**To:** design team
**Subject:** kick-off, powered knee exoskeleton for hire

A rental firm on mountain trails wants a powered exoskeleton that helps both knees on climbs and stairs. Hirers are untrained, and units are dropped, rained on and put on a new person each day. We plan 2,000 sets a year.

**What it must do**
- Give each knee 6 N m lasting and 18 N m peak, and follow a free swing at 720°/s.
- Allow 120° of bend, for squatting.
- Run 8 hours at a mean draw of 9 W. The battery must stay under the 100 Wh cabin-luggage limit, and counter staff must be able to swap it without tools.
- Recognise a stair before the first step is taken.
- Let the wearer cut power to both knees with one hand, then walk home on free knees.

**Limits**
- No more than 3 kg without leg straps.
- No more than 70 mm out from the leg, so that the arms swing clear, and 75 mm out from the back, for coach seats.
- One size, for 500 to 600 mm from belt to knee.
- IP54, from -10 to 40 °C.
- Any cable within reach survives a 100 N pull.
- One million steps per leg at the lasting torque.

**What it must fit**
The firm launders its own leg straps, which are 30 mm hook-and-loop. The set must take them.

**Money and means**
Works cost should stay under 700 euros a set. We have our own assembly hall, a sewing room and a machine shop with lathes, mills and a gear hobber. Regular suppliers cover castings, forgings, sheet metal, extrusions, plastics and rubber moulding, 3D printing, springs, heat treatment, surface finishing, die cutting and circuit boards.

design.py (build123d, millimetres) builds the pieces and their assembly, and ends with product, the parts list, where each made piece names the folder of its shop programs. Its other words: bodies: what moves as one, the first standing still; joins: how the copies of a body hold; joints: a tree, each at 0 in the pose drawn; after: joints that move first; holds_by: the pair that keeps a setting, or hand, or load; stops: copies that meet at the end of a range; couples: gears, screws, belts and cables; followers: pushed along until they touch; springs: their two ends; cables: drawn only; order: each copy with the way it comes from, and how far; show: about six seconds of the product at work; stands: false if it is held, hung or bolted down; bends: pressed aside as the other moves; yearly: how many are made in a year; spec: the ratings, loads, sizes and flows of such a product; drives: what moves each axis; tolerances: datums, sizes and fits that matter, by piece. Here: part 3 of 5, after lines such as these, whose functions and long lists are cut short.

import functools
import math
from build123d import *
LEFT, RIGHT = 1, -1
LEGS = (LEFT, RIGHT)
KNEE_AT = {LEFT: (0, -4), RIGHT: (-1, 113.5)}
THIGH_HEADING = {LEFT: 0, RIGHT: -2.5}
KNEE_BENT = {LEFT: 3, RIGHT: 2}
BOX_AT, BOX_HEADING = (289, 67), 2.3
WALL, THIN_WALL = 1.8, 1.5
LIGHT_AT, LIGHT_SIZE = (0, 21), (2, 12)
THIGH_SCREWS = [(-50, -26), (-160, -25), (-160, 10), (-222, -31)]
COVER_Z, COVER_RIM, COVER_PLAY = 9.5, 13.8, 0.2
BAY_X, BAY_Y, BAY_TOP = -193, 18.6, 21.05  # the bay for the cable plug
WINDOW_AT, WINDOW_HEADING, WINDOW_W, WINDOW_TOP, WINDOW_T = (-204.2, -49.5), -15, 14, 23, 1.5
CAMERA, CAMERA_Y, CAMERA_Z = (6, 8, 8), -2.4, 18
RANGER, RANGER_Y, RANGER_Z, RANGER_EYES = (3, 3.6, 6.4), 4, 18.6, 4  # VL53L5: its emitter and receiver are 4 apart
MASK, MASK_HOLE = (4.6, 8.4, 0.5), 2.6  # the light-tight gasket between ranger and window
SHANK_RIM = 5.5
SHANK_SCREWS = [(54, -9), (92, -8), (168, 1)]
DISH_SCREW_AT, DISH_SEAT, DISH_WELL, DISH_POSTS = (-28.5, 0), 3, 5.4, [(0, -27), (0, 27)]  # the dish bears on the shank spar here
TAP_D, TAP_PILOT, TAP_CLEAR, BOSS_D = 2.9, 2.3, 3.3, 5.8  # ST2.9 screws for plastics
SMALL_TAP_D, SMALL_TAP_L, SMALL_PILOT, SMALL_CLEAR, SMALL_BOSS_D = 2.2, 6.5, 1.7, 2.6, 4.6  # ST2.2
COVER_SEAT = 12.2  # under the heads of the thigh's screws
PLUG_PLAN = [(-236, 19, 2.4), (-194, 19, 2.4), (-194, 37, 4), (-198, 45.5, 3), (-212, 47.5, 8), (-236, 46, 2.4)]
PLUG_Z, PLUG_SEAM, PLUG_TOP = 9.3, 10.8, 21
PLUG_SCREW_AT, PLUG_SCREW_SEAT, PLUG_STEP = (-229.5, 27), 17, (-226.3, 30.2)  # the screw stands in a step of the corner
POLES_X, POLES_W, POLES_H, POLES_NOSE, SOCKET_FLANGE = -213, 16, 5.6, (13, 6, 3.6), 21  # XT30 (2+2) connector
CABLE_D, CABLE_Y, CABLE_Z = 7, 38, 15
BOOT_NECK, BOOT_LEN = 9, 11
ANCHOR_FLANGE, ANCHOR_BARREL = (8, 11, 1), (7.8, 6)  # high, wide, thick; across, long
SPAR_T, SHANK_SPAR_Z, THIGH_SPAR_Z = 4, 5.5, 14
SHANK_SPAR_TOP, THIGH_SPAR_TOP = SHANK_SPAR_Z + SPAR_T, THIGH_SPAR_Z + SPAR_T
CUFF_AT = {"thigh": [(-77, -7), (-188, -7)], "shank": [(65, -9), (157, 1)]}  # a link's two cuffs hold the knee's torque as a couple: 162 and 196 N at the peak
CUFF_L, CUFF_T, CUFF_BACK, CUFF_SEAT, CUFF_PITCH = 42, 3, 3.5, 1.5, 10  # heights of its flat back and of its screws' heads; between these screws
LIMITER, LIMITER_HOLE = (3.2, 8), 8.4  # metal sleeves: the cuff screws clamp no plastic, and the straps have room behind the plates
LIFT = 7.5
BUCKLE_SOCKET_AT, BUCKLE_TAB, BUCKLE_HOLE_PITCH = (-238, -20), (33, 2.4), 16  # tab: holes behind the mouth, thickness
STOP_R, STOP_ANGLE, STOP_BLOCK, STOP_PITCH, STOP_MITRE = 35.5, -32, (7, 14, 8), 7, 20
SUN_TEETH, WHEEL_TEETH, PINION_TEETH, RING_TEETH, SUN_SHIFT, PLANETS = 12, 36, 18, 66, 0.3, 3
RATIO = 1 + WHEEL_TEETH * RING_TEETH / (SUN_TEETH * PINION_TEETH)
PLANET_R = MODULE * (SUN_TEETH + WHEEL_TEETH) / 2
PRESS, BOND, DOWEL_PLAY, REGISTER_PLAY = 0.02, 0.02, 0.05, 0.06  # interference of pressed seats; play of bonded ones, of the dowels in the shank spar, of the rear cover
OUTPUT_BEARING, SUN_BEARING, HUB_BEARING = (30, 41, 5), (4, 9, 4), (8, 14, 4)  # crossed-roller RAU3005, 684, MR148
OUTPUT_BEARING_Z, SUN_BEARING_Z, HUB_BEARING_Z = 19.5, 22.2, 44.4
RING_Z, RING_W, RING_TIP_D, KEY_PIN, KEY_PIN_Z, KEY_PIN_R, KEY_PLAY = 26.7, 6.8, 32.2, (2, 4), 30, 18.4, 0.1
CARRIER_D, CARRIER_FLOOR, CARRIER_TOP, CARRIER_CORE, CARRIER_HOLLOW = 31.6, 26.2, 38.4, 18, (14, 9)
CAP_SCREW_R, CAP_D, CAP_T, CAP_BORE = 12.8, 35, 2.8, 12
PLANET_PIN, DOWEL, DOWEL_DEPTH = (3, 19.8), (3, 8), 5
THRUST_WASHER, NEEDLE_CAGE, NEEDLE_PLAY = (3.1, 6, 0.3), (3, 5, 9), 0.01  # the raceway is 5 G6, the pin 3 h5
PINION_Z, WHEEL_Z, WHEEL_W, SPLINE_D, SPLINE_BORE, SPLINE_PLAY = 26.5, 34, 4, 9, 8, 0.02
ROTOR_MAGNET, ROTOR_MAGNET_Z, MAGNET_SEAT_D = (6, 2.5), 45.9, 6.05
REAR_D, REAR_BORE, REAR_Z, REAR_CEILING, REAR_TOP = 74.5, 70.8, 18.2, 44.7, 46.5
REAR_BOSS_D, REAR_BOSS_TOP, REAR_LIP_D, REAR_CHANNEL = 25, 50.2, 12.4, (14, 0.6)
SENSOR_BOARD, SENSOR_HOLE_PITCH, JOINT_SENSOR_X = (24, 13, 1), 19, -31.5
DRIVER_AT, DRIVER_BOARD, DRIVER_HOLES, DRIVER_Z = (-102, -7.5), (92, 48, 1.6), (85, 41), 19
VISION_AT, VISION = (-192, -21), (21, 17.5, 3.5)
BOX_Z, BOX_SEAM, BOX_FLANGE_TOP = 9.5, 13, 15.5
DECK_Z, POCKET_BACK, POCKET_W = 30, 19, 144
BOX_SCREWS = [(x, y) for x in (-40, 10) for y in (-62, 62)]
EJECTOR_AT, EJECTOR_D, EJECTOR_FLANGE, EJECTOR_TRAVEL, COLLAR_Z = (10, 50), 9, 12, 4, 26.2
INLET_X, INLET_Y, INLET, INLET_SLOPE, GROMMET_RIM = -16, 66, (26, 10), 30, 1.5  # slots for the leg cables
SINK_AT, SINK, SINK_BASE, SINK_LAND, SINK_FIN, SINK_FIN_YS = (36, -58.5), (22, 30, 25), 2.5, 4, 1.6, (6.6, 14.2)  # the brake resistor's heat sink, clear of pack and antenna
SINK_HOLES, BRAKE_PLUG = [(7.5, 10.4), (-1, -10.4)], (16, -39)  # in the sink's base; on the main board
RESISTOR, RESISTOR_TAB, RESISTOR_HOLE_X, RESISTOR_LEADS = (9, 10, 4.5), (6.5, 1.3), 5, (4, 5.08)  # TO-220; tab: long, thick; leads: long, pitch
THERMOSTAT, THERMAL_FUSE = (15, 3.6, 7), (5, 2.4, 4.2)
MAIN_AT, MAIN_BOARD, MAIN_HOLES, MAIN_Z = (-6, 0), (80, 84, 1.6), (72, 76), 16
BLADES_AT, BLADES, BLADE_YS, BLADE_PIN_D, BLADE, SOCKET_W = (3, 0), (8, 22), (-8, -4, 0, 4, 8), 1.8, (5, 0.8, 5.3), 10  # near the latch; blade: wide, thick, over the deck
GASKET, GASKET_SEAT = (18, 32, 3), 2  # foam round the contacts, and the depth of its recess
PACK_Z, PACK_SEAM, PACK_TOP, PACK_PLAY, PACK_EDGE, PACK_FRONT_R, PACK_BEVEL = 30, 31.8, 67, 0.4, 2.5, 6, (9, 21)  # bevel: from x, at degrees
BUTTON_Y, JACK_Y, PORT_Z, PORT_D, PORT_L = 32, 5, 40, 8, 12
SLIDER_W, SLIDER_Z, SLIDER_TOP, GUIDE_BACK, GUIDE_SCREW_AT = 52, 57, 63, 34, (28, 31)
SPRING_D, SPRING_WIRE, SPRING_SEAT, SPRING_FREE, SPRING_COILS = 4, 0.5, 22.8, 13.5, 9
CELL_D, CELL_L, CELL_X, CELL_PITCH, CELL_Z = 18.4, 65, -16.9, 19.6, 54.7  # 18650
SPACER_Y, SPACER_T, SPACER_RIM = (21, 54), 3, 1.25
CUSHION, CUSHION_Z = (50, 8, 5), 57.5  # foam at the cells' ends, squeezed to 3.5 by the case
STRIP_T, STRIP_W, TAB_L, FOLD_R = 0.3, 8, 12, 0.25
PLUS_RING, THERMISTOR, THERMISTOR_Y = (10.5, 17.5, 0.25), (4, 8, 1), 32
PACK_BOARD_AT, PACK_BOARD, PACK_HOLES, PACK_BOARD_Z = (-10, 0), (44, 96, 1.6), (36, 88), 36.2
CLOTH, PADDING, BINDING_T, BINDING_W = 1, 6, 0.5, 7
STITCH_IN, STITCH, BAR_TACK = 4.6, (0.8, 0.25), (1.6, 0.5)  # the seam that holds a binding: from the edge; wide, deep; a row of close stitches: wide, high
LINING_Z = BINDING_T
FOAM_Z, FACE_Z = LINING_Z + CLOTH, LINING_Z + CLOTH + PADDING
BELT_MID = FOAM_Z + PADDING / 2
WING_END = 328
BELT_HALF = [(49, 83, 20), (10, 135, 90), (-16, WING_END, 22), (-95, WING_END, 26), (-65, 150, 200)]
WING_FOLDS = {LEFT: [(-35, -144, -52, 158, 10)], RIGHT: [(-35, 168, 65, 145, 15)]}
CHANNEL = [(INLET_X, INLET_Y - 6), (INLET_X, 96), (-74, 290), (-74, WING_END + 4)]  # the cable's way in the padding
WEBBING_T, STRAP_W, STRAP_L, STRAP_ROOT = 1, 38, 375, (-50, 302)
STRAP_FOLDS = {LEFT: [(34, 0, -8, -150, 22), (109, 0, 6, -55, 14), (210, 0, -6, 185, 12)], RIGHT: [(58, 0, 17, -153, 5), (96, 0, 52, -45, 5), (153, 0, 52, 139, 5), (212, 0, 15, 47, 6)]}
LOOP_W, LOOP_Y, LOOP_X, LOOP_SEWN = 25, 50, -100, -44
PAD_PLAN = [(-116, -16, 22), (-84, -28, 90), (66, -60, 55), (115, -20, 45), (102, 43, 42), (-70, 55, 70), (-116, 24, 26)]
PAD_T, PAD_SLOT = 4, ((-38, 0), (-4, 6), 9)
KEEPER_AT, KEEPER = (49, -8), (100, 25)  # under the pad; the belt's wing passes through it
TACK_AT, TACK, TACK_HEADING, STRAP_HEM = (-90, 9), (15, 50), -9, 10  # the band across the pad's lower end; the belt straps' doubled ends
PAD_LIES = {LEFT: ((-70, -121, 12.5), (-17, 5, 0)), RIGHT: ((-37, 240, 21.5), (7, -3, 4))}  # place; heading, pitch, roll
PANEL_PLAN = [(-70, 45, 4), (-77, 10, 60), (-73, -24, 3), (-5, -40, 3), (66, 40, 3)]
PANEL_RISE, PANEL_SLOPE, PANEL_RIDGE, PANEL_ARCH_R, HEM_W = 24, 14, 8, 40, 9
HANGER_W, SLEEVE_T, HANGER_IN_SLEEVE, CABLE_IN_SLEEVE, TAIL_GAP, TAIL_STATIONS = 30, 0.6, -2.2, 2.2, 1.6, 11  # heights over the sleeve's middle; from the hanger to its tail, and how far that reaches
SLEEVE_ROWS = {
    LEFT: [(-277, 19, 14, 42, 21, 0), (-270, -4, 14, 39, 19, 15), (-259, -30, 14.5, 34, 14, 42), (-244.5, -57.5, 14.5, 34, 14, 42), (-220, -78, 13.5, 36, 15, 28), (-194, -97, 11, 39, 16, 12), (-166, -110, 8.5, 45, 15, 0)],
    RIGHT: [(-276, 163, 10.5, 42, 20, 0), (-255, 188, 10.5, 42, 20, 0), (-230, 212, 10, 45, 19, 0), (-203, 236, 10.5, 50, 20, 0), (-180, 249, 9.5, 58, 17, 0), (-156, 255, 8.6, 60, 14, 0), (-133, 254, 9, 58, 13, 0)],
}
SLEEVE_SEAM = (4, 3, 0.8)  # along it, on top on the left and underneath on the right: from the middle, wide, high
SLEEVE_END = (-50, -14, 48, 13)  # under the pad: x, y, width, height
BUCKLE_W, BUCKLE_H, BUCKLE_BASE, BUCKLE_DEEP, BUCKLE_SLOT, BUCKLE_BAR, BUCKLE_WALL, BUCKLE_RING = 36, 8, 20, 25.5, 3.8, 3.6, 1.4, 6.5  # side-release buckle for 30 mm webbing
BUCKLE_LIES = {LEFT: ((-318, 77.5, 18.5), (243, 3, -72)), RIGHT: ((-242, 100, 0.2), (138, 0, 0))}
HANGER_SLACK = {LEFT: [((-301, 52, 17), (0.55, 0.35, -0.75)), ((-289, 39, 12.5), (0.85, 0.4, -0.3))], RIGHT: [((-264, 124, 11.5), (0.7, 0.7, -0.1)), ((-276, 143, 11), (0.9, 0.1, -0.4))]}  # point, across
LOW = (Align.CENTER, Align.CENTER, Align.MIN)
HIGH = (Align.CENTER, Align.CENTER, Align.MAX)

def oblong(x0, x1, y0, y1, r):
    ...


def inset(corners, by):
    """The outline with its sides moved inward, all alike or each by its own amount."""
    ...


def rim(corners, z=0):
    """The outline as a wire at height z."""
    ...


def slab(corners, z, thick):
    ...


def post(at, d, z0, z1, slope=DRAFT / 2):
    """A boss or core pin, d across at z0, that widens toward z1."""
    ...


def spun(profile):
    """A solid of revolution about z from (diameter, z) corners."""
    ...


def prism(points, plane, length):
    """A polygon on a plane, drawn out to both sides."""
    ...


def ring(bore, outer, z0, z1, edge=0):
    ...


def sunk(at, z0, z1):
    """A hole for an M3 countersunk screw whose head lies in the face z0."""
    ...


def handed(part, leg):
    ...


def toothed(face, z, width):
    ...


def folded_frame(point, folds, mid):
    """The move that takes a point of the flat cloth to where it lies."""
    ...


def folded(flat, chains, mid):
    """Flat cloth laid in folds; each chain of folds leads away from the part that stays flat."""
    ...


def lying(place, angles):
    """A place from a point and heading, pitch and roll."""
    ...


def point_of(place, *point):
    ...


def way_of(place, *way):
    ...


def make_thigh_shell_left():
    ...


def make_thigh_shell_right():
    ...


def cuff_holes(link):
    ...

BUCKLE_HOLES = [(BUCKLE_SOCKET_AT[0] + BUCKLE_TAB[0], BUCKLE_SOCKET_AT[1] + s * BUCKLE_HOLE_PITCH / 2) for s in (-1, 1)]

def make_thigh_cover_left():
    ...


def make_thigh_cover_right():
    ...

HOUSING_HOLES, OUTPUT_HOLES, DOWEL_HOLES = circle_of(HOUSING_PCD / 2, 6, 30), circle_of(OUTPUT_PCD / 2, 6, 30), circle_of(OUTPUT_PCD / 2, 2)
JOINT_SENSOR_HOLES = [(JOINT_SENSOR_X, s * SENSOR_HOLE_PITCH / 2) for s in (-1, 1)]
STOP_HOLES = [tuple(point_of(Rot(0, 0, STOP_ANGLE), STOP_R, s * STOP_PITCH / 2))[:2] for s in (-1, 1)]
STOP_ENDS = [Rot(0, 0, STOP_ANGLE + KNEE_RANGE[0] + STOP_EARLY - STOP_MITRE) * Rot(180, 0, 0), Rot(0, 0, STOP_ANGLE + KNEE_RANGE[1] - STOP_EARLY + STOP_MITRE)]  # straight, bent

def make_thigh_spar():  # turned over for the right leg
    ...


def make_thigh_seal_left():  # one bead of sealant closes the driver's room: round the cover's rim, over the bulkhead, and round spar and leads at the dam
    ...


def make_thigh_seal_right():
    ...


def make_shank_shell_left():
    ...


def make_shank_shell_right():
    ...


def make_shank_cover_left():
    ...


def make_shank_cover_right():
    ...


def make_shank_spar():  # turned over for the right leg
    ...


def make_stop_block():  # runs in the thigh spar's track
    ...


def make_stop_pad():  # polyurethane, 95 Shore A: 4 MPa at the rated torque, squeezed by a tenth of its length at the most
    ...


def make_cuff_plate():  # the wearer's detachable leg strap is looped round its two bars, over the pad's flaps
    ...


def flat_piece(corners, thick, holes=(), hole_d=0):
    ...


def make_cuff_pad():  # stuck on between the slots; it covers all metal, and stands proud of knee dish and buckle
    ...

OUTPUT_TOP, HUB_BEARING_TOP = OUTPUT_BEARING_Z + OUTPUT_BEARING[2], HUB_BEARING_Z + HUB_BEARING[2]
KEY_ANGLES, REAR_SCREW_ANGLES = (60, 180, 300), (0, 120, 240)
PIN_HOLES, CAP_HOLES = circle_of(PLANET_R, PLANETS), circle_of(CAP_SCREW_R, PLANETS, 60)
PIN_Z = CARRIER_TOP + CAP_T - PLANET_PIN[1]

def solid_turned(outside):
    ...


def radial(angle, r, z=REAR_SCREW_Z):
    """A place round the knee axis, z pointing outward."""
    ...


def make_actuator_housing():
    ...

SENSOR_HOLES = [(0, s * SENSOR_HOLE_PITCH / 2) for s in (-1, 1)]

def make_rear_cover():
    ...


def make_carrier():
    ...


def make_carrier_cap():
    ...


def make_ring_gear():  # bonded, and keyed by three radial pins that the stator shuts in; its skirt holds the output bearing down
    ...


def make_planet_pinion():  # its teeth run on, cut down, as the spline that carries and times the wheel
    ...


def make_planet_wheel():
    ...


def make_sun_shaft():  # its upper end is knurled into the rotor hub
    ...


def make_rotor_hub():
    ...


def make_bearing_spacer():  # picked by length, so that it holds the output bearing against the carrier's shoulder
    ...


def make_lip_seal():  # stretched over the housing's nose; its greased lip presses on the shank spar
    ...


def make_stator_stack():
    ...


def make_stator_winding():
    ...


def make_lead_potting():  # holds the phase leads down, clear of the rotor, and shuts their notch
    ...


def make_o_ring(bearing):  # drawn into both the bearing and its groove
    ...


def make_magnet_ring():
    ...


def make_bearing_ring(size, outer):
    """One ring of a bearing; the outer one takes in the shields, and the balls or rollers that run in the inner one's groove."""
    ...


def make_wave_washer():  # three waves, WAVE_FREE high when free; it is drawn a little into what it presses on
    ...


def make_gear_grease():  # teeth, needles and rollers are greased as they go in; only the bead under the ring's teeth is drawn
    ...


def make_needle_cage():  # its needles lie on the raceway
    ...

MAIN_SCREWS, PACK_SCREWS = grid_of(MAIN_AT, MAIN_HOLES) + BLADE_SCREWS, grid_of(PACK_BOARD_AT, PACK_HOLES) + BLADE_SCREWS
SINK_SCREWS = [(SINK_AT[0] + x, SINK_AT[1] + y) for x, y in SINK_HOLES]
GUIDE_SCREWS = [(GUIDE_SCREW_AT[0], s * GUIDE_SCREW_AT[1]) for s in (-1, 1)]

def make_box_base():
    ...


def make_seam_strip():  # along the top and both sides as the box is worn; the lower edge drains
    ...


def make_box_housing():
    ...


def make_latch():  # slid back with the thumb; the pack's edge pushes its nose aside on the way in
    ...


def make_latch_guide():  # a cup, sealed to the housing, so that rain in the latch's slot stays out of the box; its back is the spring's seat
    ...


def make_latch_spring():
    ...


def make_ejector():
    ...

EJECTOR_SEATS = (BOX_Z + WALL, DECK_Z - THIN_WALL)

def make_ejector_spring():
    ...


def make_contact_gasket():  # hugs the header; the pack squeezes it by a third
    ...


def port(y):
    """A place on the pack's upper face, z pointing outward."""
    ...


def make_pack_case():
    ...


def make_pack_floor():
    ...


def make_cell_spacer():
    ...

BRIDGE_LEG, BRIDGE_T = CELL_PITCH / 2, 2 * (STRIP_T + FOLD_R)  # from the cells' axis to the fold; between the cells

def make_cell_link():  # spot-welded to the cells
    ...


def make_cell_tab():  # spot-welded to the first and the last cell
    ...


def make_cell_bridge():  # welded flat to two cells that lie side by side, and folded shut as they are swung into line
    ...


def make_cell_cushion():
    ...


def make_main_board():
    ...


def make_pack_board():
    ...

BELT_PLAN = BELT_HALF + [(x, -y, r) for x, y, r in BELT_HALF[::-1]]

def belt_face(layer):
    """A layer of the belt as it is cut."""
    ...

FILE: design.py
def belt_layer(layer, z, thick):
    with BuildPart() as cloth:
        add(folded(toothed(belt_face(layer), z, thick), WING_FOLDS.values(), BELT_MID))
    return cloth.part


def make_belt_lining():
    return belt_layer("lining", LINING_Z, CLOTH)


def make_belt_padding():
    return belt_layer("padding", FOAM_Z, PADDING)


def make_belt_face():
    return belt_layer("face", FACE_Z, CLOTH)


def make_belt_stiffener():
    with BuildPart() as plate:
        extrude(belt_face("stiffener"), amount=BOX_Z - FACE_Z - CLOTH, dir=(0, 0, 1))
    return plate.part


def binding(plan, z0, z1):
    """Tape folded round the edge of cloth that lies from z0 to z1."""
    with BuildPart() as tape:
        add(slab(inset(plan, -BINDING_T), z0 - BINDING_T, z1 - z0 + 2 * BINDING_T))
        add([slab(plan, z0, z1 - z0), slab(inset(plan, BINDING_W), z0 - 1, z1 - z0 + 2)], mode=Mode.SUBTRACT)
        for z in (z0 - BINDING_T, z1 + BINDING_T - STITCH[1]):
            add(slab(inset(plan, STITCH_IN), z, STITCH[1]) - slab(inset(plan, STITCH_IN + STITCH[0]), z, STITCH[1]), mode=Mode.SUBTRACT)
    return tape.part


def make_belt_binding():
    with BuildPart() as flat:
        add(binding(BELT_PLAN, LINING_Z, FACE_Z + CLOTH))
        for leg in LEGS:  # left open for the cable and the carrying loop
            with Locations((CHANNEL[-1][0], leg * WING_END, BELT_MID)):
                Box(CABLE_D + 2, 4, FACE_Z + CLOTH - LINING_Z, mode=Mode.SUBTRACT)
            with Locations((BELT_HALF[-1][0], leg * LOOP_Y, FACE_Z - WEBBING_T / 2)):
                Box(6, LOOP_W + 1, 2 * WEBBING_T, mode=Mode.SUBTRACT)
    return folded(flat.part, WING_FOLDS.values(), BELT_MID)


def webbing(length, width, chains):
    with BuildPart() as strap:
        add(folded(Solid.make_box(length, width, WEBBING_T, Plane((0, -width / 2, 0))), chains, WEBBING_T / 2))
    return strap.part


def make_belt_strap_left():  # hook and loop; the two close the belt in front
    return webbing(STRAP_L, STRAP_W, [STRAP_FOLDS[LEFT]])


def make_belt_strap_right():
    return webbing(STRAP_L, STRAP_W, [STRAP_FOLDS[RIGHT]])


LOOP_FOLD_R = (FACE_Z - WEBBING_T) / 2
LOOP_FLAT = LOOP_Y - math.pi * LOOP_FOLD_R / math.sqrt(2)  # from its middle to a mitred fold
LOOP_END = LOOP_Y + LOOP_SEWN - LOOP_X
LOOP_FOLDS = [[(LOOP_END + LOOP_FLAT, 0, -45, 180, LOOP_FOLD_R)], [(LOOP_END - LOOP_FLAT, 0, -135, 180, LOOP_FOLD_R)]]


def make_carrying_loop():
    return webbing(2 * LOOP_END, LOOP_W, LOOP_FOLDS)


def pad_face():
    (x0, y0), (x1, y1), width = PAD_SLOT
    with BuildSketch() as face:
        add(Face(rim(PAD_PLAN)))
        with Locations(((x0 + x1) / 2, (y0 + y1) / 2)):  # the cable goes down to the sleeve here
            SlotCenterToCenter(math.dist((x0, y0), (x1, y1)), width, rotation=math.degrees(math.atan2(y1 - y0, x1 - x0)), mode=Mode.SUBTRACT)
    return face.sketch.faces()[0]


def make_hip_pad():  # turned over for the right side
    with BuildPart() as pad:
        extrude(pad_face(), amount=PAD_T, dir=(0, 0, 1))
    return pad.part


def make_belt_keeper():  # sewn at both ends; in use the belt's wing is pushed through it and carries the hanger at the hip
    return make_webbing_patch(*KEEPER)


def make_webbing_patch(length, width):
    return flat_piece(oblong(-length / 2, length / 2, -width / 2, width / 2, 1), WEBBING_T)


def make_pad_band():  # with a bar tack across each end
    with BuildPart() as band:
        add(make_webbing_patch(*TACK))
        with BuildSketch(Plane.XY.offset(WEBBING_T)):
            with GridLocations(0, TACK[1] - 2 * BAR_TACK[0], 1, 2):
                SlotOverall(TACK[0] - 1, BAR_TACK[0])
        extrude(amount=BAR_TACK[1])
    return band.part


def make_pad_binding():
    return binding(PAD_PLAN, 0, PAD_T)


def panel_folds(leg):
    """The panel's ridge stands over the cable; from there it falls to the pad on each side."""
    run = math.radians(PANEL_RISE) * PANEL_ARCH_R
    return [[(0, leg * (PANEL_RIDGE + s * gap), 90 * s * leg, -PANEL_RISE, PANEL_ARCH_R / 2), (0, leg * (PANEL_RIDGE + s * (gap + run / 2 + PANEL_SLOPE)), 90 * s * leg, PANEL_RISE, PANEL_ARCH_R / 4)] for s, gap in ((1, 2), (-1, 2))]


PANEL_LIFT = 0.75 * PANEL_ARCH_R * (1 - math.cos(math.radians(PANEL_RISE))) + PANEL_SLOPE * math.sin(math.radians(PANEL_RISE))


def panel_face(leg):
    return handed(Face(rim(PANEL_PLAN)), leg)


def pad_panel(leg):
    with BuildPart() as panel:
        add(folded(toothed(panel_face(leg), 0, BINDING_T), panel_folds(leg), BINDING_T / 2))
    return panel.part


def make_pad_panel_left():
    return pad_panel(LEFT)


def make_pad_panel_right():
    return pad_panel(RIGHT)


def make_panel_hem(leg, side):
    """Black tape sewn along an open side of the panel."""
    a, b = [Vector(c[:2]) for c in (PANEL_PLAN[-2:] if side == "cable" else (PANEL_PLAN[0], PANEL_PLAN[2]))]
    out = (b - a).normalized().cross(Vector(0, 0, 1))
    plan = [(p.X, p.Y, 1) for p in (a - out * 1.5, a + out * (HEM_W - 1.5), b + out * (HEM_W - 1.5), b - out * 1.5)]
    return folded(toothed(handed(Face(rim(plan)), leg), BINDING_T, BINDING_T), panel_folds(leg), BINDING_T / 2)


PAD = {leg: lying(*PAD_LIES[leg]) for leg in LEGS}
BUCKLE = {leg: lying(*BUCKLE_LIES[leg]) for leg in LEGS}


def refined(rows):
    """The rows of numbers, with one more between each two that lies on a smooth curve through them."""
    ends = [[2 * a - b for a, b in zip(*pair)] for pair in (rows[:2], rows[:-3:-1])]
    around = [ends[0], *rows, ends[1]]
    between = [[(9 * (b + c) - a - d) / 16 for a, b, c, d in zip(*around[k : k + 4])] for k in range(len(rows) - 1)]
    return [row for pair in zip(rows, between) for row in pair] + rows[-1:]


def sleeve_stations(leg):
    """Planes across the sleeve, x pointing to the cable's side and y up or down, with its width and height there."""
    x, y, width, height = SLEEVE_END
    rows = refined(SLEEVE_ROWS[leg] + [(*point_of(PAD[leg], x - back, leg * y, -height / 2 - back / 16), width, height, 0) for back in (22, 0)])
    out = []
    for k, (*p, w, h, tipped) in enumerate(rows):
        along = Vector(rows[min(k + 1, len(rows) - 1)][:3]) - Vector(rows[max(k - 1, 0)][:3])
        up = Vector(0, 0, 1) + way_of(PAD[leg], 0, 0, 1) * max(k + 8 - len(rows), 0)
        out.append((Plane(p, x_dir=up.cross(along).rotate(Axis((0, 0, 0), along), -leg * tipped) * leg, z_dir=along), w, h))
    return out


def make_sleeve(leg):
    (x, wide, high), outer, inner = SLEEVE_SEAM, [], []
    for k, (plane, w, h) in enumerate(sleeve_stations(leg), -len(sleeve_stations(leg))):
        tube = oblong(-w / 2, w / 2, -h / 2, h / 2, 0.46 * h)
        seam = [(x + wide / 2, h / 2, 0.5), (x, h / 2 + (high if k < -6 else high / 4), 0.5), (x - wide / 2, h / 2, 0.5)]  # pressed flat under the pad
        outer.append(plane * rim(tube[:3] + seam + tube[3:]))
        inner.append(plane * rim(inset(tube, SLEEVE_T)))
    skins = [face for rims in (outer, inner) for face in Shell.make_loft(rims).faces()]
    return Part([Solid(Shell(skins + [Face(outer[k], [inner[k]]) for k in (0, -1)])).fix()])


BUCKLE_BAR_X = BUCKLE_BASE - 1.5 * BUCKLE_BAR - BUCKLE_SLOT  # the bar that the hanger is looped round


def ribbon_frames(stations):
    """For each station (point, across) of a strap: its point, and the ways across and through it."""
    out = []
    for k, (p, across) in enumerate(stations):
        before, after = p - stations[max(k - 1, 0)][0], stations[min(k + 1, len(stations) - 1)][0] - p
        along = sum((way.normalized() for way in (before, after) if way.length), Vector())
        out.append((p, across.normalized(), along.cross(across).normalized()))
    return out


def make_hanger_strap(leg):
    """Sewn under the pad, led through the sleeve and round the buckle's ladder lock. Its free tail sets the knee axis from 480 to 650 mm under the belt, and is tucked into the sleeve."""
    t, side, under = WEBBING_T, (BUCKLE_BAR + WEBBING_T) / 2, 1 - WEBBING_T / 2
    at_buckle = lambda *places: [(point_of(BUCKLE[leg], BUCKLE_BAR_X + dx, 0, z), way_of(BUCKLE[leg], 0, leg, 0)) for dx, z in places]
    stations = at_buckle((4, BUCKLE_H + 4.6)) + [(Vector(p), Vector(across)) for p, across in HANGER_SLACK[leg]]
    stations += [(plane.from_local_coords(((HANGER_W + 5 - min(w, SLEEVE_END[2])) / 2, leg * HANGER_IN_SLEEVE)), plane.x_dir) for plane, w, _ in sleeve_stations(leg)[::2]]
    stations += [(point_of(PAD[leg], SLEEVE_END[0] + dx, leg * (SLEEVE_END[1] - 4), -t / 2 - dz), way_of(PAD[leg], 0, leg, 0)) for dx, dz in ((12, 5), (26, 0.3), (34, 0), (42, 0))]
    main = [(Vector(row[:3]), Vector(row[3:])) for row in refined([(*p, *across.normalized()) for p, across in stations])]
    tail = [(p - up * (leg * TAIL_GAP), across) for p, across, up in ribbon_frames(main)[:TAIL_STATIONS]]
    lock = at_buckle((side + 0.6, BUCKLE_H + 1.4), (side, BUCKLE_H - 0.6), (side, under + 0.7), (side - 0.7, under), (0.7 - side, under), (-side, under + 0.7), (-side, BUCKLE_H - 0.4), (-0.4, BUCKLE_H + 2.2))
    cuts = [Wire.make_polygon([p + across * (i * HANGER_W / 2) + up * (j * t / 2) for i, j in ((-1, -1), (1, -1), (1, 1), (-1, 1))]) for p, across, up in ribbon_frames(tail[::-1] + lock + main)]
    skins = [Shell.make_loft(cuts[: len(tail)]), Shell.make_loft(cuts[len(tail) - 1 : 1 - len(main)], ruled=True), Shell.make_loft(cuts[-len(main) :])]
    return Part([Solid(Shell([face for skin in skins for face in skin.faces()] + [Face(cuts[0]), Face(cuts[-1])])).fix()])


# ================================================================ bought parts
def make_buckle_plug():
    tip, arm, thick = BUCKLE_DEEP - 1, 0.42 * BUCKLE_W - 0.2, 0.09 * BUCKLE_W
    with BuildPart() as plug:
        with BuildSketch(Plane.XY.offset(BUCKLE_WALL + 0.2)):
            for s in (-1, 1):  # prongs
                with BuildLine():
                    Polyline((1, s * (arm - thick)), (1, s * arm), (-BUCKLE_RING - 0.2, s * arm), (-BUCKLE_RING - 0.2, s * BUCKLE_W / 2))
                    Spline((-BUCKLE_RING - 0.2, s * BUCKLE_W / 2), (-(BUCKLE_RING + tip) / 2, s * 0.47 * BUCKLE_W), (-tip, s * 0.37 * BUCKLE_W))
                    Polyline((-tip, s * 0.37 * BUCKLE_W), (-tip, s * 0.3 * BUCKLE_W), (-(BUCKLE_RING + tip) / 2, s * (arm - thick - 1.5)), (-BUCKLE_RING, s * (arm - thick)), (1, s * (arm - thick)))
                make_face()
            with Locations((1 - tip / 2, 0)):
                Rectangle(tip, 0.26 * BUCKLE_W)  # the guide between them
        extrude(amount=BUCKLE_H - 2 * BUCKLE_WALL - 0.4)
        with Locations(*[(-tip / 2 - 1, 0, z) for z in (0, BUCKLE_H)]):  # a channel along both faces of the guide
            Box(tip, 0.15 * BUCKLE_W, BUCKLE_H - BUCKLE_WALL, mode=Mode.SUBTRACT)
        add(slab(oblong(0, BUCKLE_BASE, -BUCKLE_W / 2, BUCKLE_W / 2, 2), 0, BUCKLE_H))
        for z in (0, BUCKLE_H - 1):  # the bars lie below the cheeks
            with Locations((BUCKLE_BASE / 2 + 2, 0, z)):
                Box(BUCKLE_BASE - 2, HANGER_W + 1, 1, align=LOW, mode=Mode.SUBTRACT)
        with Locations(*[(BUCKLE_BAR_X + s * (BUCKLE_BAR + BUCKLE_SLOT) / 2, 0) for s in (-1, 1)]):
            Box(BUCKLE_SLOT, HANGER_W + 1, BUCKLE_H, align=LOW, mode=Mode.SUBTRACT)
    return plug.part


def make_buckle_socket():  # the screw-on kind; its mouth faces up the leg
    with BuildPart() as socket:
        add(slab(oblong(0, BUCKLE_DEEP + 2, -BUCKLE_W / 2, BUCKLE_W / 2, 2), -BUCKLE_H, BUCKLE_H))
        add(slab(oblong(BUCKLE_DEEP, BUCKLE_TAB[0] + 5, -BUCKLE_HOLE_PITCH / 2 - 6, BUCKLE_HOLE_PITCH / 2 + 6, 2), -BUCKLE_TAB[1], BUCKLE_TAB[1]))
        with Locations((BUCKLE_DEEP / 2, 0, -BUCKLE_H / 2)):
            Box(BUCKLE_DEEP, 0.84 * BUCKLE_W, BUCKLE_H - 2 * BUCKLE_WALL, mode=Mode.SUBTRACT)
        with Locations(((BUCKLE_DEEP + BUCKLE_RING) / 2 - 1, 0, -BUCKLE_H / 2)):  # windows for the prongs
            Box(BUCKLE_DEEP - BUCKLE_RING - 2, BUCKLE_W, BUCKLE_H - 2 * BUCKLE_WALL, mode=Mode.SUBTRACT)
        add([sunk((BUCKLE_TAB[0], s * BUCKLE_HOLE_PITCH / 2), -BUCKLE_TAB[1], 0) for s in (-1, 1)], mode=Mode.SUBTRACT)
    return socket.part


def make_screw(d, length, head_d, head_h, kind):
    """Its origin lies under the head; a countersunk one's in the head's top."""
    shank = [(0, -length), (d * 0.2, -length), (d, -length + 0.8 * d)] if kind == "tapping" else [(0, -length), (d * 0.8, -length), (d, -length + 0.1 * d)]
    head = {"cap": [(d, 0), (head_d, 0), (head_d, head_h - 0.3), (head_d - 0.6, head_h), (0, head_h)], "sunk": [(d, -head_h), (head_d, 0), (0, 0)]}.get(kind) or [(d, 0), (head_d, 0), (head_d, head_h * 0.35), (head_d * 0.85, head_h * 0.75), (head_d * 0.55, head_h), (0, head_h)]
    with BuildPart() as screw:
        add(spun(shank + head))
        with BuildSketch(Plane.XY.offset(head[-1][1])):
            if kind in ("tapping", "pan"):
                Rectangle(head_d * 0.5, head_d * 0.12)
                Rectangle(head_d * 0.12, head_d * 0.5)
            else:
                RegularPolygon(d * (0.48 if kind == "cap" else 0.36), 6)
        extrude(amount=-0.55 * head_h, mode=Mode.SUBTRACT)
    return screw.part


def make_pin(d, length):
    return Part([spun([(0, 0), (0.8 * d, 0), (d, 0.1 * d), (d, length - 0.1 * d), (0.8 * d, length), (0, length)])])


def make_spring_pin(d, length):
    return Part([ring(0.6 * d, d + 2 * PRESS, 0, length, 0.2)])


def make_disc(d, height):
    return Part([post((0, 0), d, 0, height, 0)])


def make_washer(bore, outer, thick):
    return Part([ring(bore, outer, 0, thick)])


def make_cell():
    return Part([solid_turned([(CELL_D - 0.8, 0), (CELL_D, 0.5), (CELL_D, CELL_L - 1.7), (CELL_D - 0.8, CELL_L - 1.2), (6.6, CELL_L - 1.2), (6.6, CELL_L)])])


def make_contact_plug():
    with BuildPart() as plug:
        with Locations((POLES_X, PLUG_PLAN[0][1] + 11.5, PLUG_SEAM)):
            Box(POLES_W, 23, POLES_H, align=LOW)
        with Locations((POLES_X, PLUG_PLAN[0][1] - POLES_NOSE[1] / 2, PLUG_SEAM + POLES_H / 2)):
            Box(*POLES_NOSE)
    return plug.part


def make_contact_socket():
    floor = COVER_Z + THIN_WALL
    with BuildPart() as socket:
        with Locations((POLES_X, BAY_Y - 6, floor)):
            Box(POLES_W, 12, POLES_H, align=LOW)
        with Locations((POLES_X, BAY_Y - 2.4, floor)):  # flange behind the bulkhead
            Box(SOCKET_FLANGE, 1, BAY_TOP - floor, align=LOW)
        with Locations((POLES_X, PLUG_PLAN[0][1] - POLES_NOSE[1] / 2, PLUG_SEAM + POLES_H / 2)):
            Box(*POLES_NOSE, mode=Mode.SUBTRACT)
    return socket.part


def make_cable_boot():
    height = 2 * (CABLE_Z - PLUG_SEAM + 0.3)  # squeezed between shell and lid
    with BuildPart() as boot:
        add(solid_turned([(11, 0), (10.4, BOOT_LEN - 1), (9, BOOT_LEN)]))
        Box(height, BOOT_NECK, 2.4, align=HIGH)
        with Locations((0, 0, -2.4)):
            Box(height - 0.8, BOOT_NECK + 2, 1.5, align=HIGH)
        Cylinder(CABLE_D / 2, 3 * BOOT_LEN, mode=Mode.SUBTRACT)
    return boot.part


INLET_Z = BOX_Z + WALL / 2  # where the cable crosses the middle of its slot


def make_inlet_grommet():  # its rim takes a pull on the cable
    slot = oblong(-INLET[1] / 2, INLET[1] / 2, -INLET[0] / 2, INLET[0] / 2, 4.5)
    with BuildPart() as grommet:
        add([slab(slot, BOX_Z, WALL), slab(inset(slot, -GROMMET_RIM), BOX_Z + WALL, GROMMET_RIM)])
        with Locations((0, 0, INLET_Z)):
            Cylinder(CABLE_D / 2, 2 * INLET[0], rotation=(90 - INLET_SLOPE, 0, 0), mode=Mode.SUBTRACT)
    return grommet.part


def make_cable_anchor():  # crimped on the jacket, so that a pull ends at the cradle and not at the solder
    high, wide, thick = ANCHOR_FLANGE
    with BuildPart() as anchor:
        add(slab(oblong(-high / 2, high / 2, -wide / 2, wide / 2, 1), 0, thick))
        Cylinder(ANCHOR_BARREL[0] / 2, thick + ANCHOR_BARREL[1], align=LOW)
        Hole(CABLE_D / 2)
    return anchor.part


def make_brake_heat_sink():
    length, width, height = SINK
    with BuildPart() as sink:
        with BuildSketch(Plane.YZ):
            Rectangle(width, SINK_BASE, align=(Align.CENTER, Align.MIN))
            Rectangle(2 * SINK_FIN_YS[0], SINK_LAND, align=(Align.CENTER, Align.MIN))
            with Locations(*[(s * y, 0) for s in (-1, 1) for y in SINK_FIN_YS]):
                Rectangle(SINK_FIN, height, align=(Align.CENTER, Align.MIN))
        extrude(amount=length / 2, both=True)
        add([post(at, SMALL_CLEAR, 0, SINK_BASE, 0) for at in SINK_HOLES] + [post((RESISTOR_HOLE_X, 0), 3, 0, SINK_LAND, 0)], mode=Mode.SUBTRACT)
    return sink.part


RESISTOR_END = -RESISTOR[0] - RESISTOR_TAB[0] / 2  # from its hole to where its leads start


def make_brake_resistor():
    with BuildPart() as resistor:
        Box(RESISTOR_TAB[0], RESISTOR[1], RESISTOR_TAB[1], align=LOW)
        Hole(3.6 / 2)
        with Locations((RESISTOR_END, 0)):
            Box(*RESISTOR, align=(Align.MIN, Align.CENTER, Align.MIN))
        with Locations(*[(RESISTOR_END, s * RESISTOR_LEADS[1] / 2, RESISTOR[2] / 2) for s in (-1, 1)]):
            Box(RESISTOR_LEADS[0], 0.8, 0.5, align=(Align.MAX, Align.CENTER, Align.CENTER))
    return resistor.part


def make_cut_out(size):
    with BuildPart() as cut_out:
        Box(*size, align=(Align.MIN, Align.CENTER, Align.MIN))
        fillet(cut_out.edges().filter_by(Axis.X), 0.5)
    return cut_out.part


def make_camera():
    with BuildPart() as camera:
        with Locations((CAMERA[0] / 2, 0, 0)):
            Box(*CAMERA)
        add(Rot(0, 90, 0) * spun([(0, CAMERA[0]), (7, CAMERA[0]), (7, CAMERA[0] + 1.5), (4, CAMERA[0] + 1.5), (3, CAMERA[0] + 1), (0, CAMERA[0] + 1)]))
    return camera.part


def make_laser_ranger():
    with BuildPart() as ranger:
        with Locations((RANGER[0] / 2, 0, 0)):
            Box(*RANGER)
        add([Pos(RANGER[0] - 0.3, 0, s * RANGER_EYES / 2) * Rot(0, 90, 0) * post((0, 0), 1.8, 0, 1, 0) for s in (-1, 1)], mode=Mode.SUBTRACT)
    return ranger.part


def make_vision_module():
    with BuildPart() as module:
        Box(VISION[0], VISION[1], 1.2, align=LOW)
        Box(VISION[0] - 7, VISION[1] - 5, VISION[2], align=LOW)
    return module.part


def make_status_light():
    with BuildPart() as light:
        add(slab(oblong(-LIGHT_SIZE[0] / 2 + 0.05, LIGHT_SIZE[0] / 2 - 0.05, -LIGHT_SIZE[1] / 2 + 0.05, LIGHT_SIZE[1] / 2 - 0.05, 0.8), 0, WALL))
        Box(LIGHT_SIZE[0] + 3, LIGHT_SIZE[1] + 2, 2, align=HIGH)
    return light.part


def make_panel_part(socket):
    """A snap-in push button or charging socket for an 8 mm hole."""
    middle = [(5.6, 1.2), (5.6, -8.4), (2, -8.4), (2, 0), (0, 0)] if socket else [(6.4, 1.2), (6, 1.9), (0, 1.9)]
    return Part([spun([(0, -PORT_L), (PORT_D - 1.2, -PORT_L), (PORT_D - 1.2, -6), (PORT_D + 1, -WALL - 0.4), (PORT_D + 1, -WALL - 0.05), (PORT_D, -WALL - 0.05), (PORT_D, 0), (PORT_D + 2, 0), (PORT_D + 1.6, 1.2), *middle])])


def make_socket_cap():  # its tether's ring grips the socket's rim
    rim_d, top, tab = PORT_D + 2, 2.4, PORT_D + 1
    with BuildPart() as cap:
        add([spun([(0, 1.2), (2.4, 1.2), (2.4, -2.5), (5.2, -2.5), (5.7, -2), (5.7, 1.2), (rim_d, 1.2), (rim_d, top), (0, top)]), ring(rim_d, rim_d + 2, 0, 0.8)])
        add(prism([(-tab, top), (-tab, 1.6), (tab - 0.8, 1.6), (tab - 0.8, 0.8), (rim_d / 2 + 0.5, 0.8), (rim_d / 2 + 0.5, 0), (tab, 0), (tab, top)], Plane.YZ, 3))
    return cap.part


def make_thermistor():
    with BuildPart() as film:
        with Locations((0, 0, -CELL_D / 2 - THERMISTOR[2] / 2)):
            Box(*THERMISTOR, align=LOW)
        Cylinder(CELL_D / 2, CELL_L, rotation=(90, 0, 0), mode=Mode.SUBTRACT)
    return film.part


def make_blade_header():
    (width, thick, height), shoulder = BLADE, DECK_Z - 0.2
    outline = [(s * x, z) for s in (1, -1) for x, z in [(width / 2, shoulder), (width / 2, DECK_Z + height - 1), (width / 2 - 1, DECK_Z + height)][::s]]
    with BuildPart() as header:
        with Locations((0, 0, MAIN_Z + MAIN_BOARD[2])):
            Box(*BLADES, shoulder - MAIN_Z - MAIN_BOARD[2], align=LOW)
        add([prism(outline, Plane.XZ.offset(y), thick) for y in BLADE_YS])
        with Locations(*[(0, y, MAIN_Z + MAIN_BOARD[2]) for y in BLADE_YS]):
            Cylinder(BLADE_PIN_D / 2 - 0.1, MAIN_BOARD[2] + 0.8, align=HIGH)
    return header.part


def make_blade_socket():  # stands under the board on through pins; its flange is bonded to the pack's floor and seals it
    width, thick, height = BLADE
    slot = [(s * y, z) for s in (1, -1) for y, z in [(thick / 2 + 0.7, PACK_Z), (thick / 2, PACK_Z + 1), (thick / 2, PACK_Z + height + 0.4)][::s]]
    with BuildPart() as socket:
        with Locations((0, 0, PACK_Z)):
            Box(SOCKET_W, BLADES[1], PACK_BOARD_Z - PACK_Z, align=LOW)
        with Locations((0, 0, PACK_SEAM)):
            Box(SOCKET_W + 4, BLADES[1] + 3, 1, align=LOW)
        with Locations(*[(0, y, PACK_BOARD_Z) for y in BLADE_YS]):
            Cylinder(BLADE_PIN_D / 2 - 0.1, PACK_BOARD[2] + 0.8, align=LOW)
        add([Pos(0, y) * prism(slot, Plane.YZ, width + 2.4) for y in BLADE_YS], mode=Mode.SUBTRACT)
    return socket.part


# ================================================================ places
THIGH = {leg: Location((*KNEE_AT[leg], LIFT), (0, 0, THIGH_HEADING[leg])) for leg in LEGS}
SHANK = {leg: THIGH[leg] * Rot(0, 0, leg * KNEE_BENT[leg]) for leg in LEGS}
ROTOR = {leg: THIGH[leg] * Rot(0, 0, leg * KNEE_BENT[leg] * RATIO + 180 / SUN_TEETH) for leg in LEGS}
PLANET = {leg: [SHANK[leg] * Rot(0, 0, k * 360 / PLANETS) * Pos(PLANET_R, 0) * Rot(0, 0, -leg * KNEE_BENT[leg] * RING_TEETH / PINION_TEETH) for k in range(PLANETS)] for leg in LEGS}
BOX = Location((*BOX_AT, 0), (0, 0, BOX_HEADING))
OVER, ALONG_X = Rot(180, 0, 0), Rot(0, 90, 0)


def on(frames, points, z, turn=Location()):
    """Places on both legs, the left first; points are given for the left leg."""
    return [frames[leg] * Pos(x, leg * y, z) * turn for leg in LEGS for x, y in points]


def on_axis(frames, z=0, turn=Location()):
    return on(frames, [(0, 0)], z, turn)


def turned_over(frames, z, thick):
    """A flat piece that serves the right leg upside down."""
    return [frames[LEFT] * Pos(0, 0, z), frames[RIGHT] * Pos(0, 0, z + thick) * OVER]


def on_links(thigh_points, thigh_z, shank_points, shank_z, turn=Location()):
    return [p for leg in LEGS for p in [THIGH[leg] * Pos(x, leg * y, thigh_z) * turn for x, y in thigh_points] + [SHANK[leg] * Pos(x, leg * y, shank_z) * turn for x, y in shank_points]]


def horn(leg):
    return THIGH[leg] * Location((WINDOW_AT[0], leg * WINDOW_AT[1], 0), (0, 0, leg * WINDOW_HEADING))


def in_box(points, z, turn=Location()):
    return [BOX * Pos(x, y, z) * turn for x, y in points]


def on_belt(leg, x, y, z):
    """A place on that side's wing, from the flat belt; y counts outward."""
    return BOX * folded_frame((x, -leg * y), WING_FOLDS[leg], BELT_MID) * Pos(x, -leg * y, z)


SHANK_COVER_Z = SHANK_RIM - THIN_WALL
DRIVER = {leg: THIGH[leg] * Pos(DRIVER_AT[0], leg * DRIVER_AT[1], DRIVER_Z) for leg in LEGS}
CUFFS = on_links(CUFF_AT["thigh"], 0, CUFF_AT["shank"], 0)
RANGER_FACE = -WINDOW_T / 2 - MASK[2]
HEAT_SINK = BOX * Pos(*SINK_AT, MAIN_Z)
CUT_OUT_YS = [s * (SINK_FIN_YS[0] + (SINK_FIN + size[1]) / 2) for s, size in ((1, THERMOSTAT), (-1, THERMAL_FUSE))]  # against the inner fins


def at_stops(z, thick):
    """Places at both ends of the track on both legs, for a piece whose middle lies at z and thick / 2 over its origin."""
    return [THIGH[leg] * Pos(0, 0, z) * (Location() if leg == LEFT else OVER) * end * Pos(0, 0, -thick / 2) for leg in LEGS for end in STOP_ENDS]

SENSOR_BOARDS = [THIGH[leg] * Pos(x, 0, z) * Rot(0, 0, 90) * OVER for leg in LEGS for x, z in ((0, REAR_BOSS_TOP + SENSOR_BOARD[2]), (JOINT_SENSOR_X, THIGH_SPAR_Z))]
SENSOR_SCREWS = [p for leg in LEGS for p in [THIGH[leg] * Pos(*at, REAR_BOSS_TOP + SENSOR_BOARD[2]) for at in SENSOR_HOLES] + [THIGH[leg] * Pos(*at, THIGH_SPAR_Z - SENSOR_BOARD[2]) * OVER for at in JOINT_SENSOR_HOLES]]
CONTACTS = {LEFT: THIGH[LEFT], RIGHT: THIGH[RIGHT] * Pos(POLES_X, 0) * Rot(0, 0, 180) * Pos(-POLES_X, 0)}  # the right leg's are turned round, not mirrored
BOOT_X = PLUG_PLAN[0][0]
MARKER_L, MARKER_AT = 10, {LEFT: ((-257, 35, 13), 215), RIGHT: ((-261, 31, 18), 230)}  # on the cable: place, heading
MARKER = {leg: THIGH[leg] * Pos(MARKER_AT[leg][0][0], leg * MARKER_AT[leg][0][1], MARKER_AT[leg][0][2]) * Rot(0, 0, leg * MARKER_AT[leg][1]) * ALONG_X for leg in LEGS}
CELL_XS = [CELL_X + k * CELL_PITCH for k in (-1, 0, 1)]
CELL_END = CELL_L + BRIDGE_T / 2
CELLS = [BOX * Pos(x, y, CELL_Z) * Rot(-90 * s, 0, 0) for x, s in zip(CELL_XS, (1, -1, 1)) for y in (-s * CELL_END, s * BRIDGE_T / 2)]  # in series, from the minus end
UPRIGHT = Rot(90, 0, 0) * Pos(0, 0, -STRIP_T / 2)
TAB_AT = [(CELL_XS[0], -CELL_END - STRIP_T / 2), (CELL_XS[2], CELL_END + STRIP_T / 2)]
LINK_AT = [(CELL_X - CELL_PITCH / 2, CELL_END + STRIP_T / 2), (CELL_X + CELL_PITCH / 2, -CELL_END - STRIP_T / 2)]
STRAP = {leg: on_belt(leg, *STRAP_ROOT, 0) * Rot(0, 0, -90 * leg) * OVER for leg in LEGS}
STRAP_END = {leg: STRAP[leg] * folded_frame((STRAP_L, 0), STRAP_FOLDS[leg], WEBBING_T / 2) * Pos(STRAP_L - STRAP_HEM / 2, 0) for leg in LEGS}
PANEL = {leg: PAD[leg] * Pos(0, 0, PAD_T + BINDING_T + PANEL_LIFT) for leg in LEGS}
SPRING_Z = SLIDER_Z + SPRING_D / 2

if __name__ == "__main__":
    button_m3x8, cap_m3x10 = make_screw(3, 8, 5.7, 1.65, "button"), make_screw(3, 10, 5.5, 3, "cap")
    sunk_m3x8, sunk_m3x10, sunk_m3x16 = (make_screw(3, length, 6.72, 1.86, "sunk") for length in (8, 10, 16))
    button_m25x6, pan_m2x4 = make_screw(2.5, 6, 4.7, 1.4, "button"), make_screw(2, 4, 4, 1.6, "pan")
    tapping, small_tapping = make_screw(TAP_D, 13, 5.5, 2.4, "tapping"), make_screw(SMALL_TAP_D, SMALL_TAP_L, 4.2, 1.8, "tapping")
    copies = lambda piece, places: [place * piece for place in places]
    planets = PLANET[LEFT] + PLANET[RIGHT]
    assembly = Compound(children=[
        BOX * make_box_base(),  # Box base-1
        BOX * make_box_housing(),  # Box housing-1
        BOX * Pos(*MAIN_AT, MAIN_Z) * make_main_board(),  # Main board-1
        BOX * Pos(*BLADES_AT) * make_blade_header(),  # Blade header-1
        BOX * make_latch(),  # Latch-1
        BOX * make_latch_guide(),  # Latch guide-1
        BOX * Pos(SPRING_SEAT, 0, SPRING_Z) * ALONG_X * make_latch_spring(),  # Latch spring-1
        BOX * Pos(*EJECTOR_AT) * make_ejector(),  # Ejector-1
        BOX * Pos(*EJECTOR_AT, EJECTOR_SEATS[0]) * make_ejector_spring(),  # Ejector spring-1
        BOX * Pos(*BLADES_AT, DECK_Z - GASKET_SEAT) * make_contact_gasket(),  # Contact gasket-1
        BOX * make_seam_strip(),  # Seam strip-1
        HEAT_SINK * make_brake_heat_sink(),  # Brake heat sink-1
        HEAT_SINK * Pos(RESISTOR_HOLE_X, 0, SINK_LAND) * make_brake_resistor(),  # Brake resistor-1
        HEAT_SINK * Pos(RESISTOR_HOLE_X, 0, SINK_LAND + RESISTOR_TAB[1]) * make_screw(3, 5, 5.6, 2.4, "pan"),  # Resistor screw, nylon patch-1
        HEAT_SINK * Pos(-SINK[0] / 2, CUT_OUT_YS[0], SINK_BASE) * make_cut_out(THERMOSTAT),  # Brake thermostat-1
        HEAT_SINK * Pos(-SINK[0] / 2, CUT_OUT_YS[1], SINK_BASE) * make_cut_out(THERMAL_FUSE),  # Brake thermal fuse-1
        *copies(small_tapping, in_box(MAIN_SCREWS, MAIN_Z + MAIN_BOARD[2]) + in_box(SINK_SCREWS, MAIN_Z + SINK_BASE) + in_box(GUIDE_SCREWS, SLIDER_Z - THIN_WALL, OVER) + in_box(PACK_SCREWS, PACK_BOARD_Z + PACK_BOARD[2]) + on(THIGH, [PLUG_SCREW_AT], PLUG_SCREW_SEAT)),  # Small tapping screw
        *copies(make_washer(3.2, 9, 0.8), in_box(BOX_SCREWS, FACE_Z - 0.8)),  # Belt washer
        *copies(tapping, in_box(BOX_SCREWS, FACE_Z - 0.8, OVER)),  # Box screw
        *copies(make_inlet_grommet(), [BOX * Pos(INLET_X, -leg * INLET_Y) * Rot(0, 0, 90 + 90 * leg) for leg in LEGS]),  # Inlet grommet
        BOX * make_pack_floor(),  # Pack floor-1
        BOX * make_pack_case(),  # Pack case-1
        BOX * Pos(*PACK_BOARD_AT, PACK_BOARD_Z) * make_pack_board(),  # Pack board-1
        BOX * Pos(*BLADES_AT) * make_blade_socket(),  # Blade socket-1
        BOX * port(BUTTON_Y) * make_panel_part(False),  # Power and stop button-1
        BOX * port(JACK_Y) * make_panel_part(True),  # Charging socket-1
        BOX * port(JACK_Y) * make_socket_cap(),  # Socket cap-1
        *copies(make_cell(), CELLS),  # Battery cell
        *copies(make_washer(*PLUS_RING), [cell * Pos(0, 0, CELL_L - 1.2) for cell in CELLS]),  # Cell insulator
        *copies(make_thermistor(), in_box([(CELL_X, s * THERMISTOR_Y) for s in (1, -1)], CELL_Z)),  # Cell thermistor
        *copies(make_cell_spacer(), in_box([(CELL_X, s * y + SPACER_T / 2) for s in (-1, 1) for y in SPACER_Y], CELL_Z, Rot(90, 0, 0))),  # Cell spacer
        *copies(make_cell_tab(), in_box(TAB_AT, CELL_Z, UPRIGHT)),  # Cell tab
        *copies(make_cell_bridge(), in_box([(x, BRIDGE_T / 2) for x in CELL_XS], CELL_Z, Rot(90, 0, -90))),  # Cell bridge
        *copies(make_cell_link(), in_box(LINK_AT, CELL_Z, UPRIGHT)),  # Cell link
        *copies(make_cell_cushion(), [BOX * Pos(CELL_X, s * (CELL_END + STRIP_T), CUSHION_Z) * Rot(-90 * s, 0, 0) for s in (-1, 1)]),  # Cell cushion
        BOX * make_belt_face(),  # Belt face-1
        BOX * make_belt_padding(),  # Belt padding-1
        BOX * make_belt_lining(),  # Belt lining-1
        BOX * make_belt_binding(),  # Belt binding-1
        BOX * Pos(0, 0, FACE_Z + CLOTH) * make_belt_stiffener(),  # Belt stiffener-1
        BOX * Pos(LOOP_X, LOOP_END) * Rot(0, 0, -90) * make_carrying_loop(),  # Carrying loop-1
        STRAP[LEFT] * make_belt_strap_left(),  # Left belt strap-1
        STRAP[RIGHT] * make_belt_strap_right(),  # Right belt strap-1
        *copies(make_webbing_patch(STRAP_HEM, STRAP_W), [end * Pos(0, 0, WEBBING_T) for end in STRAP_END.values()]),  # Strap end
        *copies(make_hip_pad(), turned_over(PAD, 0, PAD_T)),  # Hip pad
        *copies(make_pad_binding(), turned_over(PAD, 0, PAD_T)),  # Pad binding
        *copies(make_belt_keeper(), on(PAD, [KEEPER_AT], -WEBBING_T)),  # Belt keeper
        *copies(make_pad_band(), [PAD[leg] * Pos(TACK_AT[0], leg * TACK_AT[1], PAD_T) * Rot(0, 0, leg * TACK_HEADING) for leg in LEGS]),  # Pad band
        PANEL[LEFT] * make_pad_panel_left(),  # Left pad panel-1
        PANEL[RIGHT] * make_pad_panel_right(),  # Right pad panel-1
        PANEL[LEFT] * make_panel_hem(LEFT, "cable"),  # Left rear hem-1
        PANEL[RIGHT] * make_panel_hem(RIGHT, "cable"),  # Right rear hem-1
        PANEL[LEFT] * make_panel_hem(LEFT, "hanger"),  # Left front hem-1
        PANEL[RIGHT] * make_panel_hem(RIGHT, "hanger"),  # Right front hem-1
        Location() * make_sleeve(LEFT),  # Left sleeve-1
        Location() * make_sleeve(RIGHT),  # Right sleeve-1
        Location() * make_hanger_strap(LEFT),  # Left hanger strap-1
        Location() * make_hanger_strap(RIGHT),  # Right hanger strap-1
        *copies(make_buckle_plug(), BUCKLE.values()),  # Buckle plug
        THIGH[LEFT] * make_thigh_shell_left(),  # Left thigh shell-1
        THIGH[RIGHT] * make_thigh_shell_right(),  # Right thigh shell-1
        THIGH[LEFT] * make_thigh_cover_left(),  # Left thigh cover-1
        THIGH[RIGHT] * make_thigh_cover_right(),  # Right thigh cover-1
        THIGH[LEFT] * make_thigh_seal_left(),  # Left thigh seal-1
        THIGH[RIGHT] * make_thigh_seal_right(),  # Right thigh seal-1
        SHANK[LEFT] * make_shank_shell_left(),  # Left shank shell-1
        SHANK[RIGHT] * make_shank_shell_right(),  # Right shank shell-1
        SHANK[LEFT] * make_shank_cover_left(),  # Left shank cover-1
        SHANK[RIGHT] * make_shank_cover_right(),  # Right shank cover-1
        *copies(make_thigh_spar(), turned_over(THIGH, THIGH_SPAR_Z, SPAR_T)),  # Thigh spar
        *copies(make_shank_spar(), turned_over(SHANK, SHANK_SPAR_Z, SPAR_T)),  # Shank spar
        *copies(tapping, on_links(THIGH_SCREWS, COVER_SEAT, SHANK_SCREWS, SHANK_COVER_Z, OVER)),  # Shell screw
        *copies(make_cuff_plate(), CUFFS),  # Cuff plate
        *copies(make_cuff_pad(), CUFFS),  # Cuff pad
        *copies(make_washer(*LIMITER, THIGH_SPAR_Z - CUFF_BACK), on(THIGH, cuff_holes("thigh"), CUFF_BACK)),  # Thigh cuff spacer
        *copies(make_washer(*LIMITER, SHANK_SPAR_Z - CUFF_BACK), on(SHANK, cuff_holes("shank"), CUFF_BACK)),  # Shank cuff spacer
        *copies(sunk_m3x16, on(THIGH, cuff_holes("thigh"), CUFF_SEAT, OVER)),  # Thigh cuff screw, nylon patch
        *copies(sunk_m3x8, on(SHANK, cuff_holes("shank"), CUFF_SEAT, OVER)),  # Shank cuff screw, nylon patch
        *copies(button_m25x6, on(SHANK, [DISH_SCREW_AT], DISH_SEAT, OVER)),  # Dish screw, nylon patch
        *copies(make_buckle_socket(), on(THIGH, [BUCKLE_SOCKET_AT], COVER_Z)),  # Buckle socket
        *copies(sunk_m3x10, on(THIGH, BUCKLE_HOLES, COVER_Z - BUCKLE_TAB[1], OVER)),  # Buckle screw, nylon patch
        *copies(make_actuator_housing(), on_axis(THIGH)),  # Actuator housing
        *copies(button_m3x8, on(THIGH, HOUSING_HOLES, THIGH_SPAR_Z, OVER)),  # Housing screw, thread lock
        *copies(make_bearing_ring(OUTPUT_BEARING, True), on_axis(THIGH, OUTPUT_BEARING_Z)),  # Output bearing outer ring
        *copies(make_bearing_ring(OUTPUT_BEARING, False), on_axis(SHANK, OUTPUT_BEARING_Z)),  # Output bearing inner ring
        *copies(make_ring_gear(), on_axis(THIGH)),  # Ring gear
        *copies(make_pin(*KEY_PIN), [THIGH[leg] * radial(a, KEY_PIN_R, KEY_PIN_Z) for leg in LEGS for a in KEY_ANGLES]),  # Ring key pin
        *copies(make_gear_grease(), on_axis(THIGH, OUTPUT_TOP)),  # Gear grease
        *copies(make_stator_stack(), on_axis(THIGH)),  # Motor stator
        *copies(make_stator_winding(), on_axis(THIGH)),  # Motor winding
        *copies(make_lead_potting(), on_axis(THIGH)),  # Lead potting
        *copies(make_magnet_ring(), on_axis(ROTOR)),  # Motor rotor
        *copies(make_rotor_hub(), on_axis(ROTOR)),  # Rotor hub
        *copies(make_sun_shaft(), on_axis(ROTOR)),  # Sun gear shaft
        *copies(make_disc(*ROTOR_MAGNET), on_axis(ROTOR, ROTOR_MAGNET_Z)),  # Rotor encoder magnet
        *copies(make_bearing_ring(SUN_BEARING, True), on_axis(SHANK, SUN_BEARING_Z)),  # Sun bearing outer ring
        *copies(make_bearing_ring(SUN_BEARING, False), on_axis(ROTOR, SUN_BEARING_Z)),  # Sun bearing inner ring
        *copies(make_bearing_ring(HUB_BEARING, True), on_axis(THIGH, HUB_BEARING_Z)),  # Hub bearing outer ring
        *copies(make_bearing_ring(HUB_BEARING, False), on_axis(ROTOR, HUB_BEARING_Z)),  # Hub bearing inner ring
        *copies(make_o_ring(SUN_BEARING), on_axis(SHANK, SUN_BEARING_Z + SUN_BEARING[2] / 2)),  # Sun O-ring
        *copies(make_o_ring(HUB_BEARING), on_axis(THIGH, HUB_BEARING_Z + HUB_BEARING[2] / 2)),  # Hub O-ring
        *copies(make_wave_washer(), on_axis(THIGH, HUB_BEARING_TOP)),  # Wave washer
        *copies(make_rear_cover(), on_axis(THIGH)),  # Rear cover
        *copies(button_m25x6, [THIGH[leg] * radial(a, REAR_D / 2) for leg in LEGS for a in REAR_SCREW_ANGLES]),  # Rear cover screw, thread lock
        *copies(make_carrier(), on_axis(SHANK)),  # Carrier
        *copies(make_carrier_cap(), on_axis(SHANK)),  # Carrier cap
        *copies(sunk_m3x10, on(SHANK, CAP_HOLES, CARRIER_TOP + CAP_T)),  # Carrier screw, thread lock
        *copies(make_pin(*PLANET_PIN), [p * Pos(0, 0, PIN_Z) for p in planets]),  # Planet pin
        *copies(make_washer(*THRUST_WASHER), [p * Pos(0, 0, z) for p in planets for z in (CARRIER_FLOOR, WHEEL_Z + WHEEL_W + 0.1)]),  # Thrust washer
        *copies(make_needle_cage(), [p * Pos(0, 0, (PINION_Z + WHEEL_Z + WHEEL_W - NEEDLE_CAGE[2]) / 2) for p in planets]),  # Needle bearing
        *copies(make_planet_pinion(), planets),  # Planet pinion
        *copies(make_planet_wheel(), planets),  # Planet wheel
        *copies(make_pin(*DOWEL), on(SHANK, DOWEL_HOLES, SHANK_SPAR_Z + 0.2)),  # Output dowel
        *copies(cap_m3x10, on(SHANK, OUTPUT_HOLES, SHANK_SPAR_Z, OVER)),  # Output screw, thread lock
        *copies(make_bearing_spacer(), on_axis(SHANK)),  # Bearing spacer
        *copies(make_lip_seal(), on_axis(THIGH)),  # Lip seal
        *copies(make_stop_block(), [SHANK[leg] * Rot(0, 0, leg * STOP_ANGLE) * Pos(STOP_R, 0, SHANK_SPAR_TOP) for leg in LEGS]),  # Stop block
        *copies(cap_m3x10, on(SHANK, STOP_HOLES, SHANK_SPAR_Z, OVER)),  # Stop screw, thread lock
        *copies(make_stop_pad(), at_stops(THIGH_SPAR_Z - 0.1, 0)),  # Stop pad
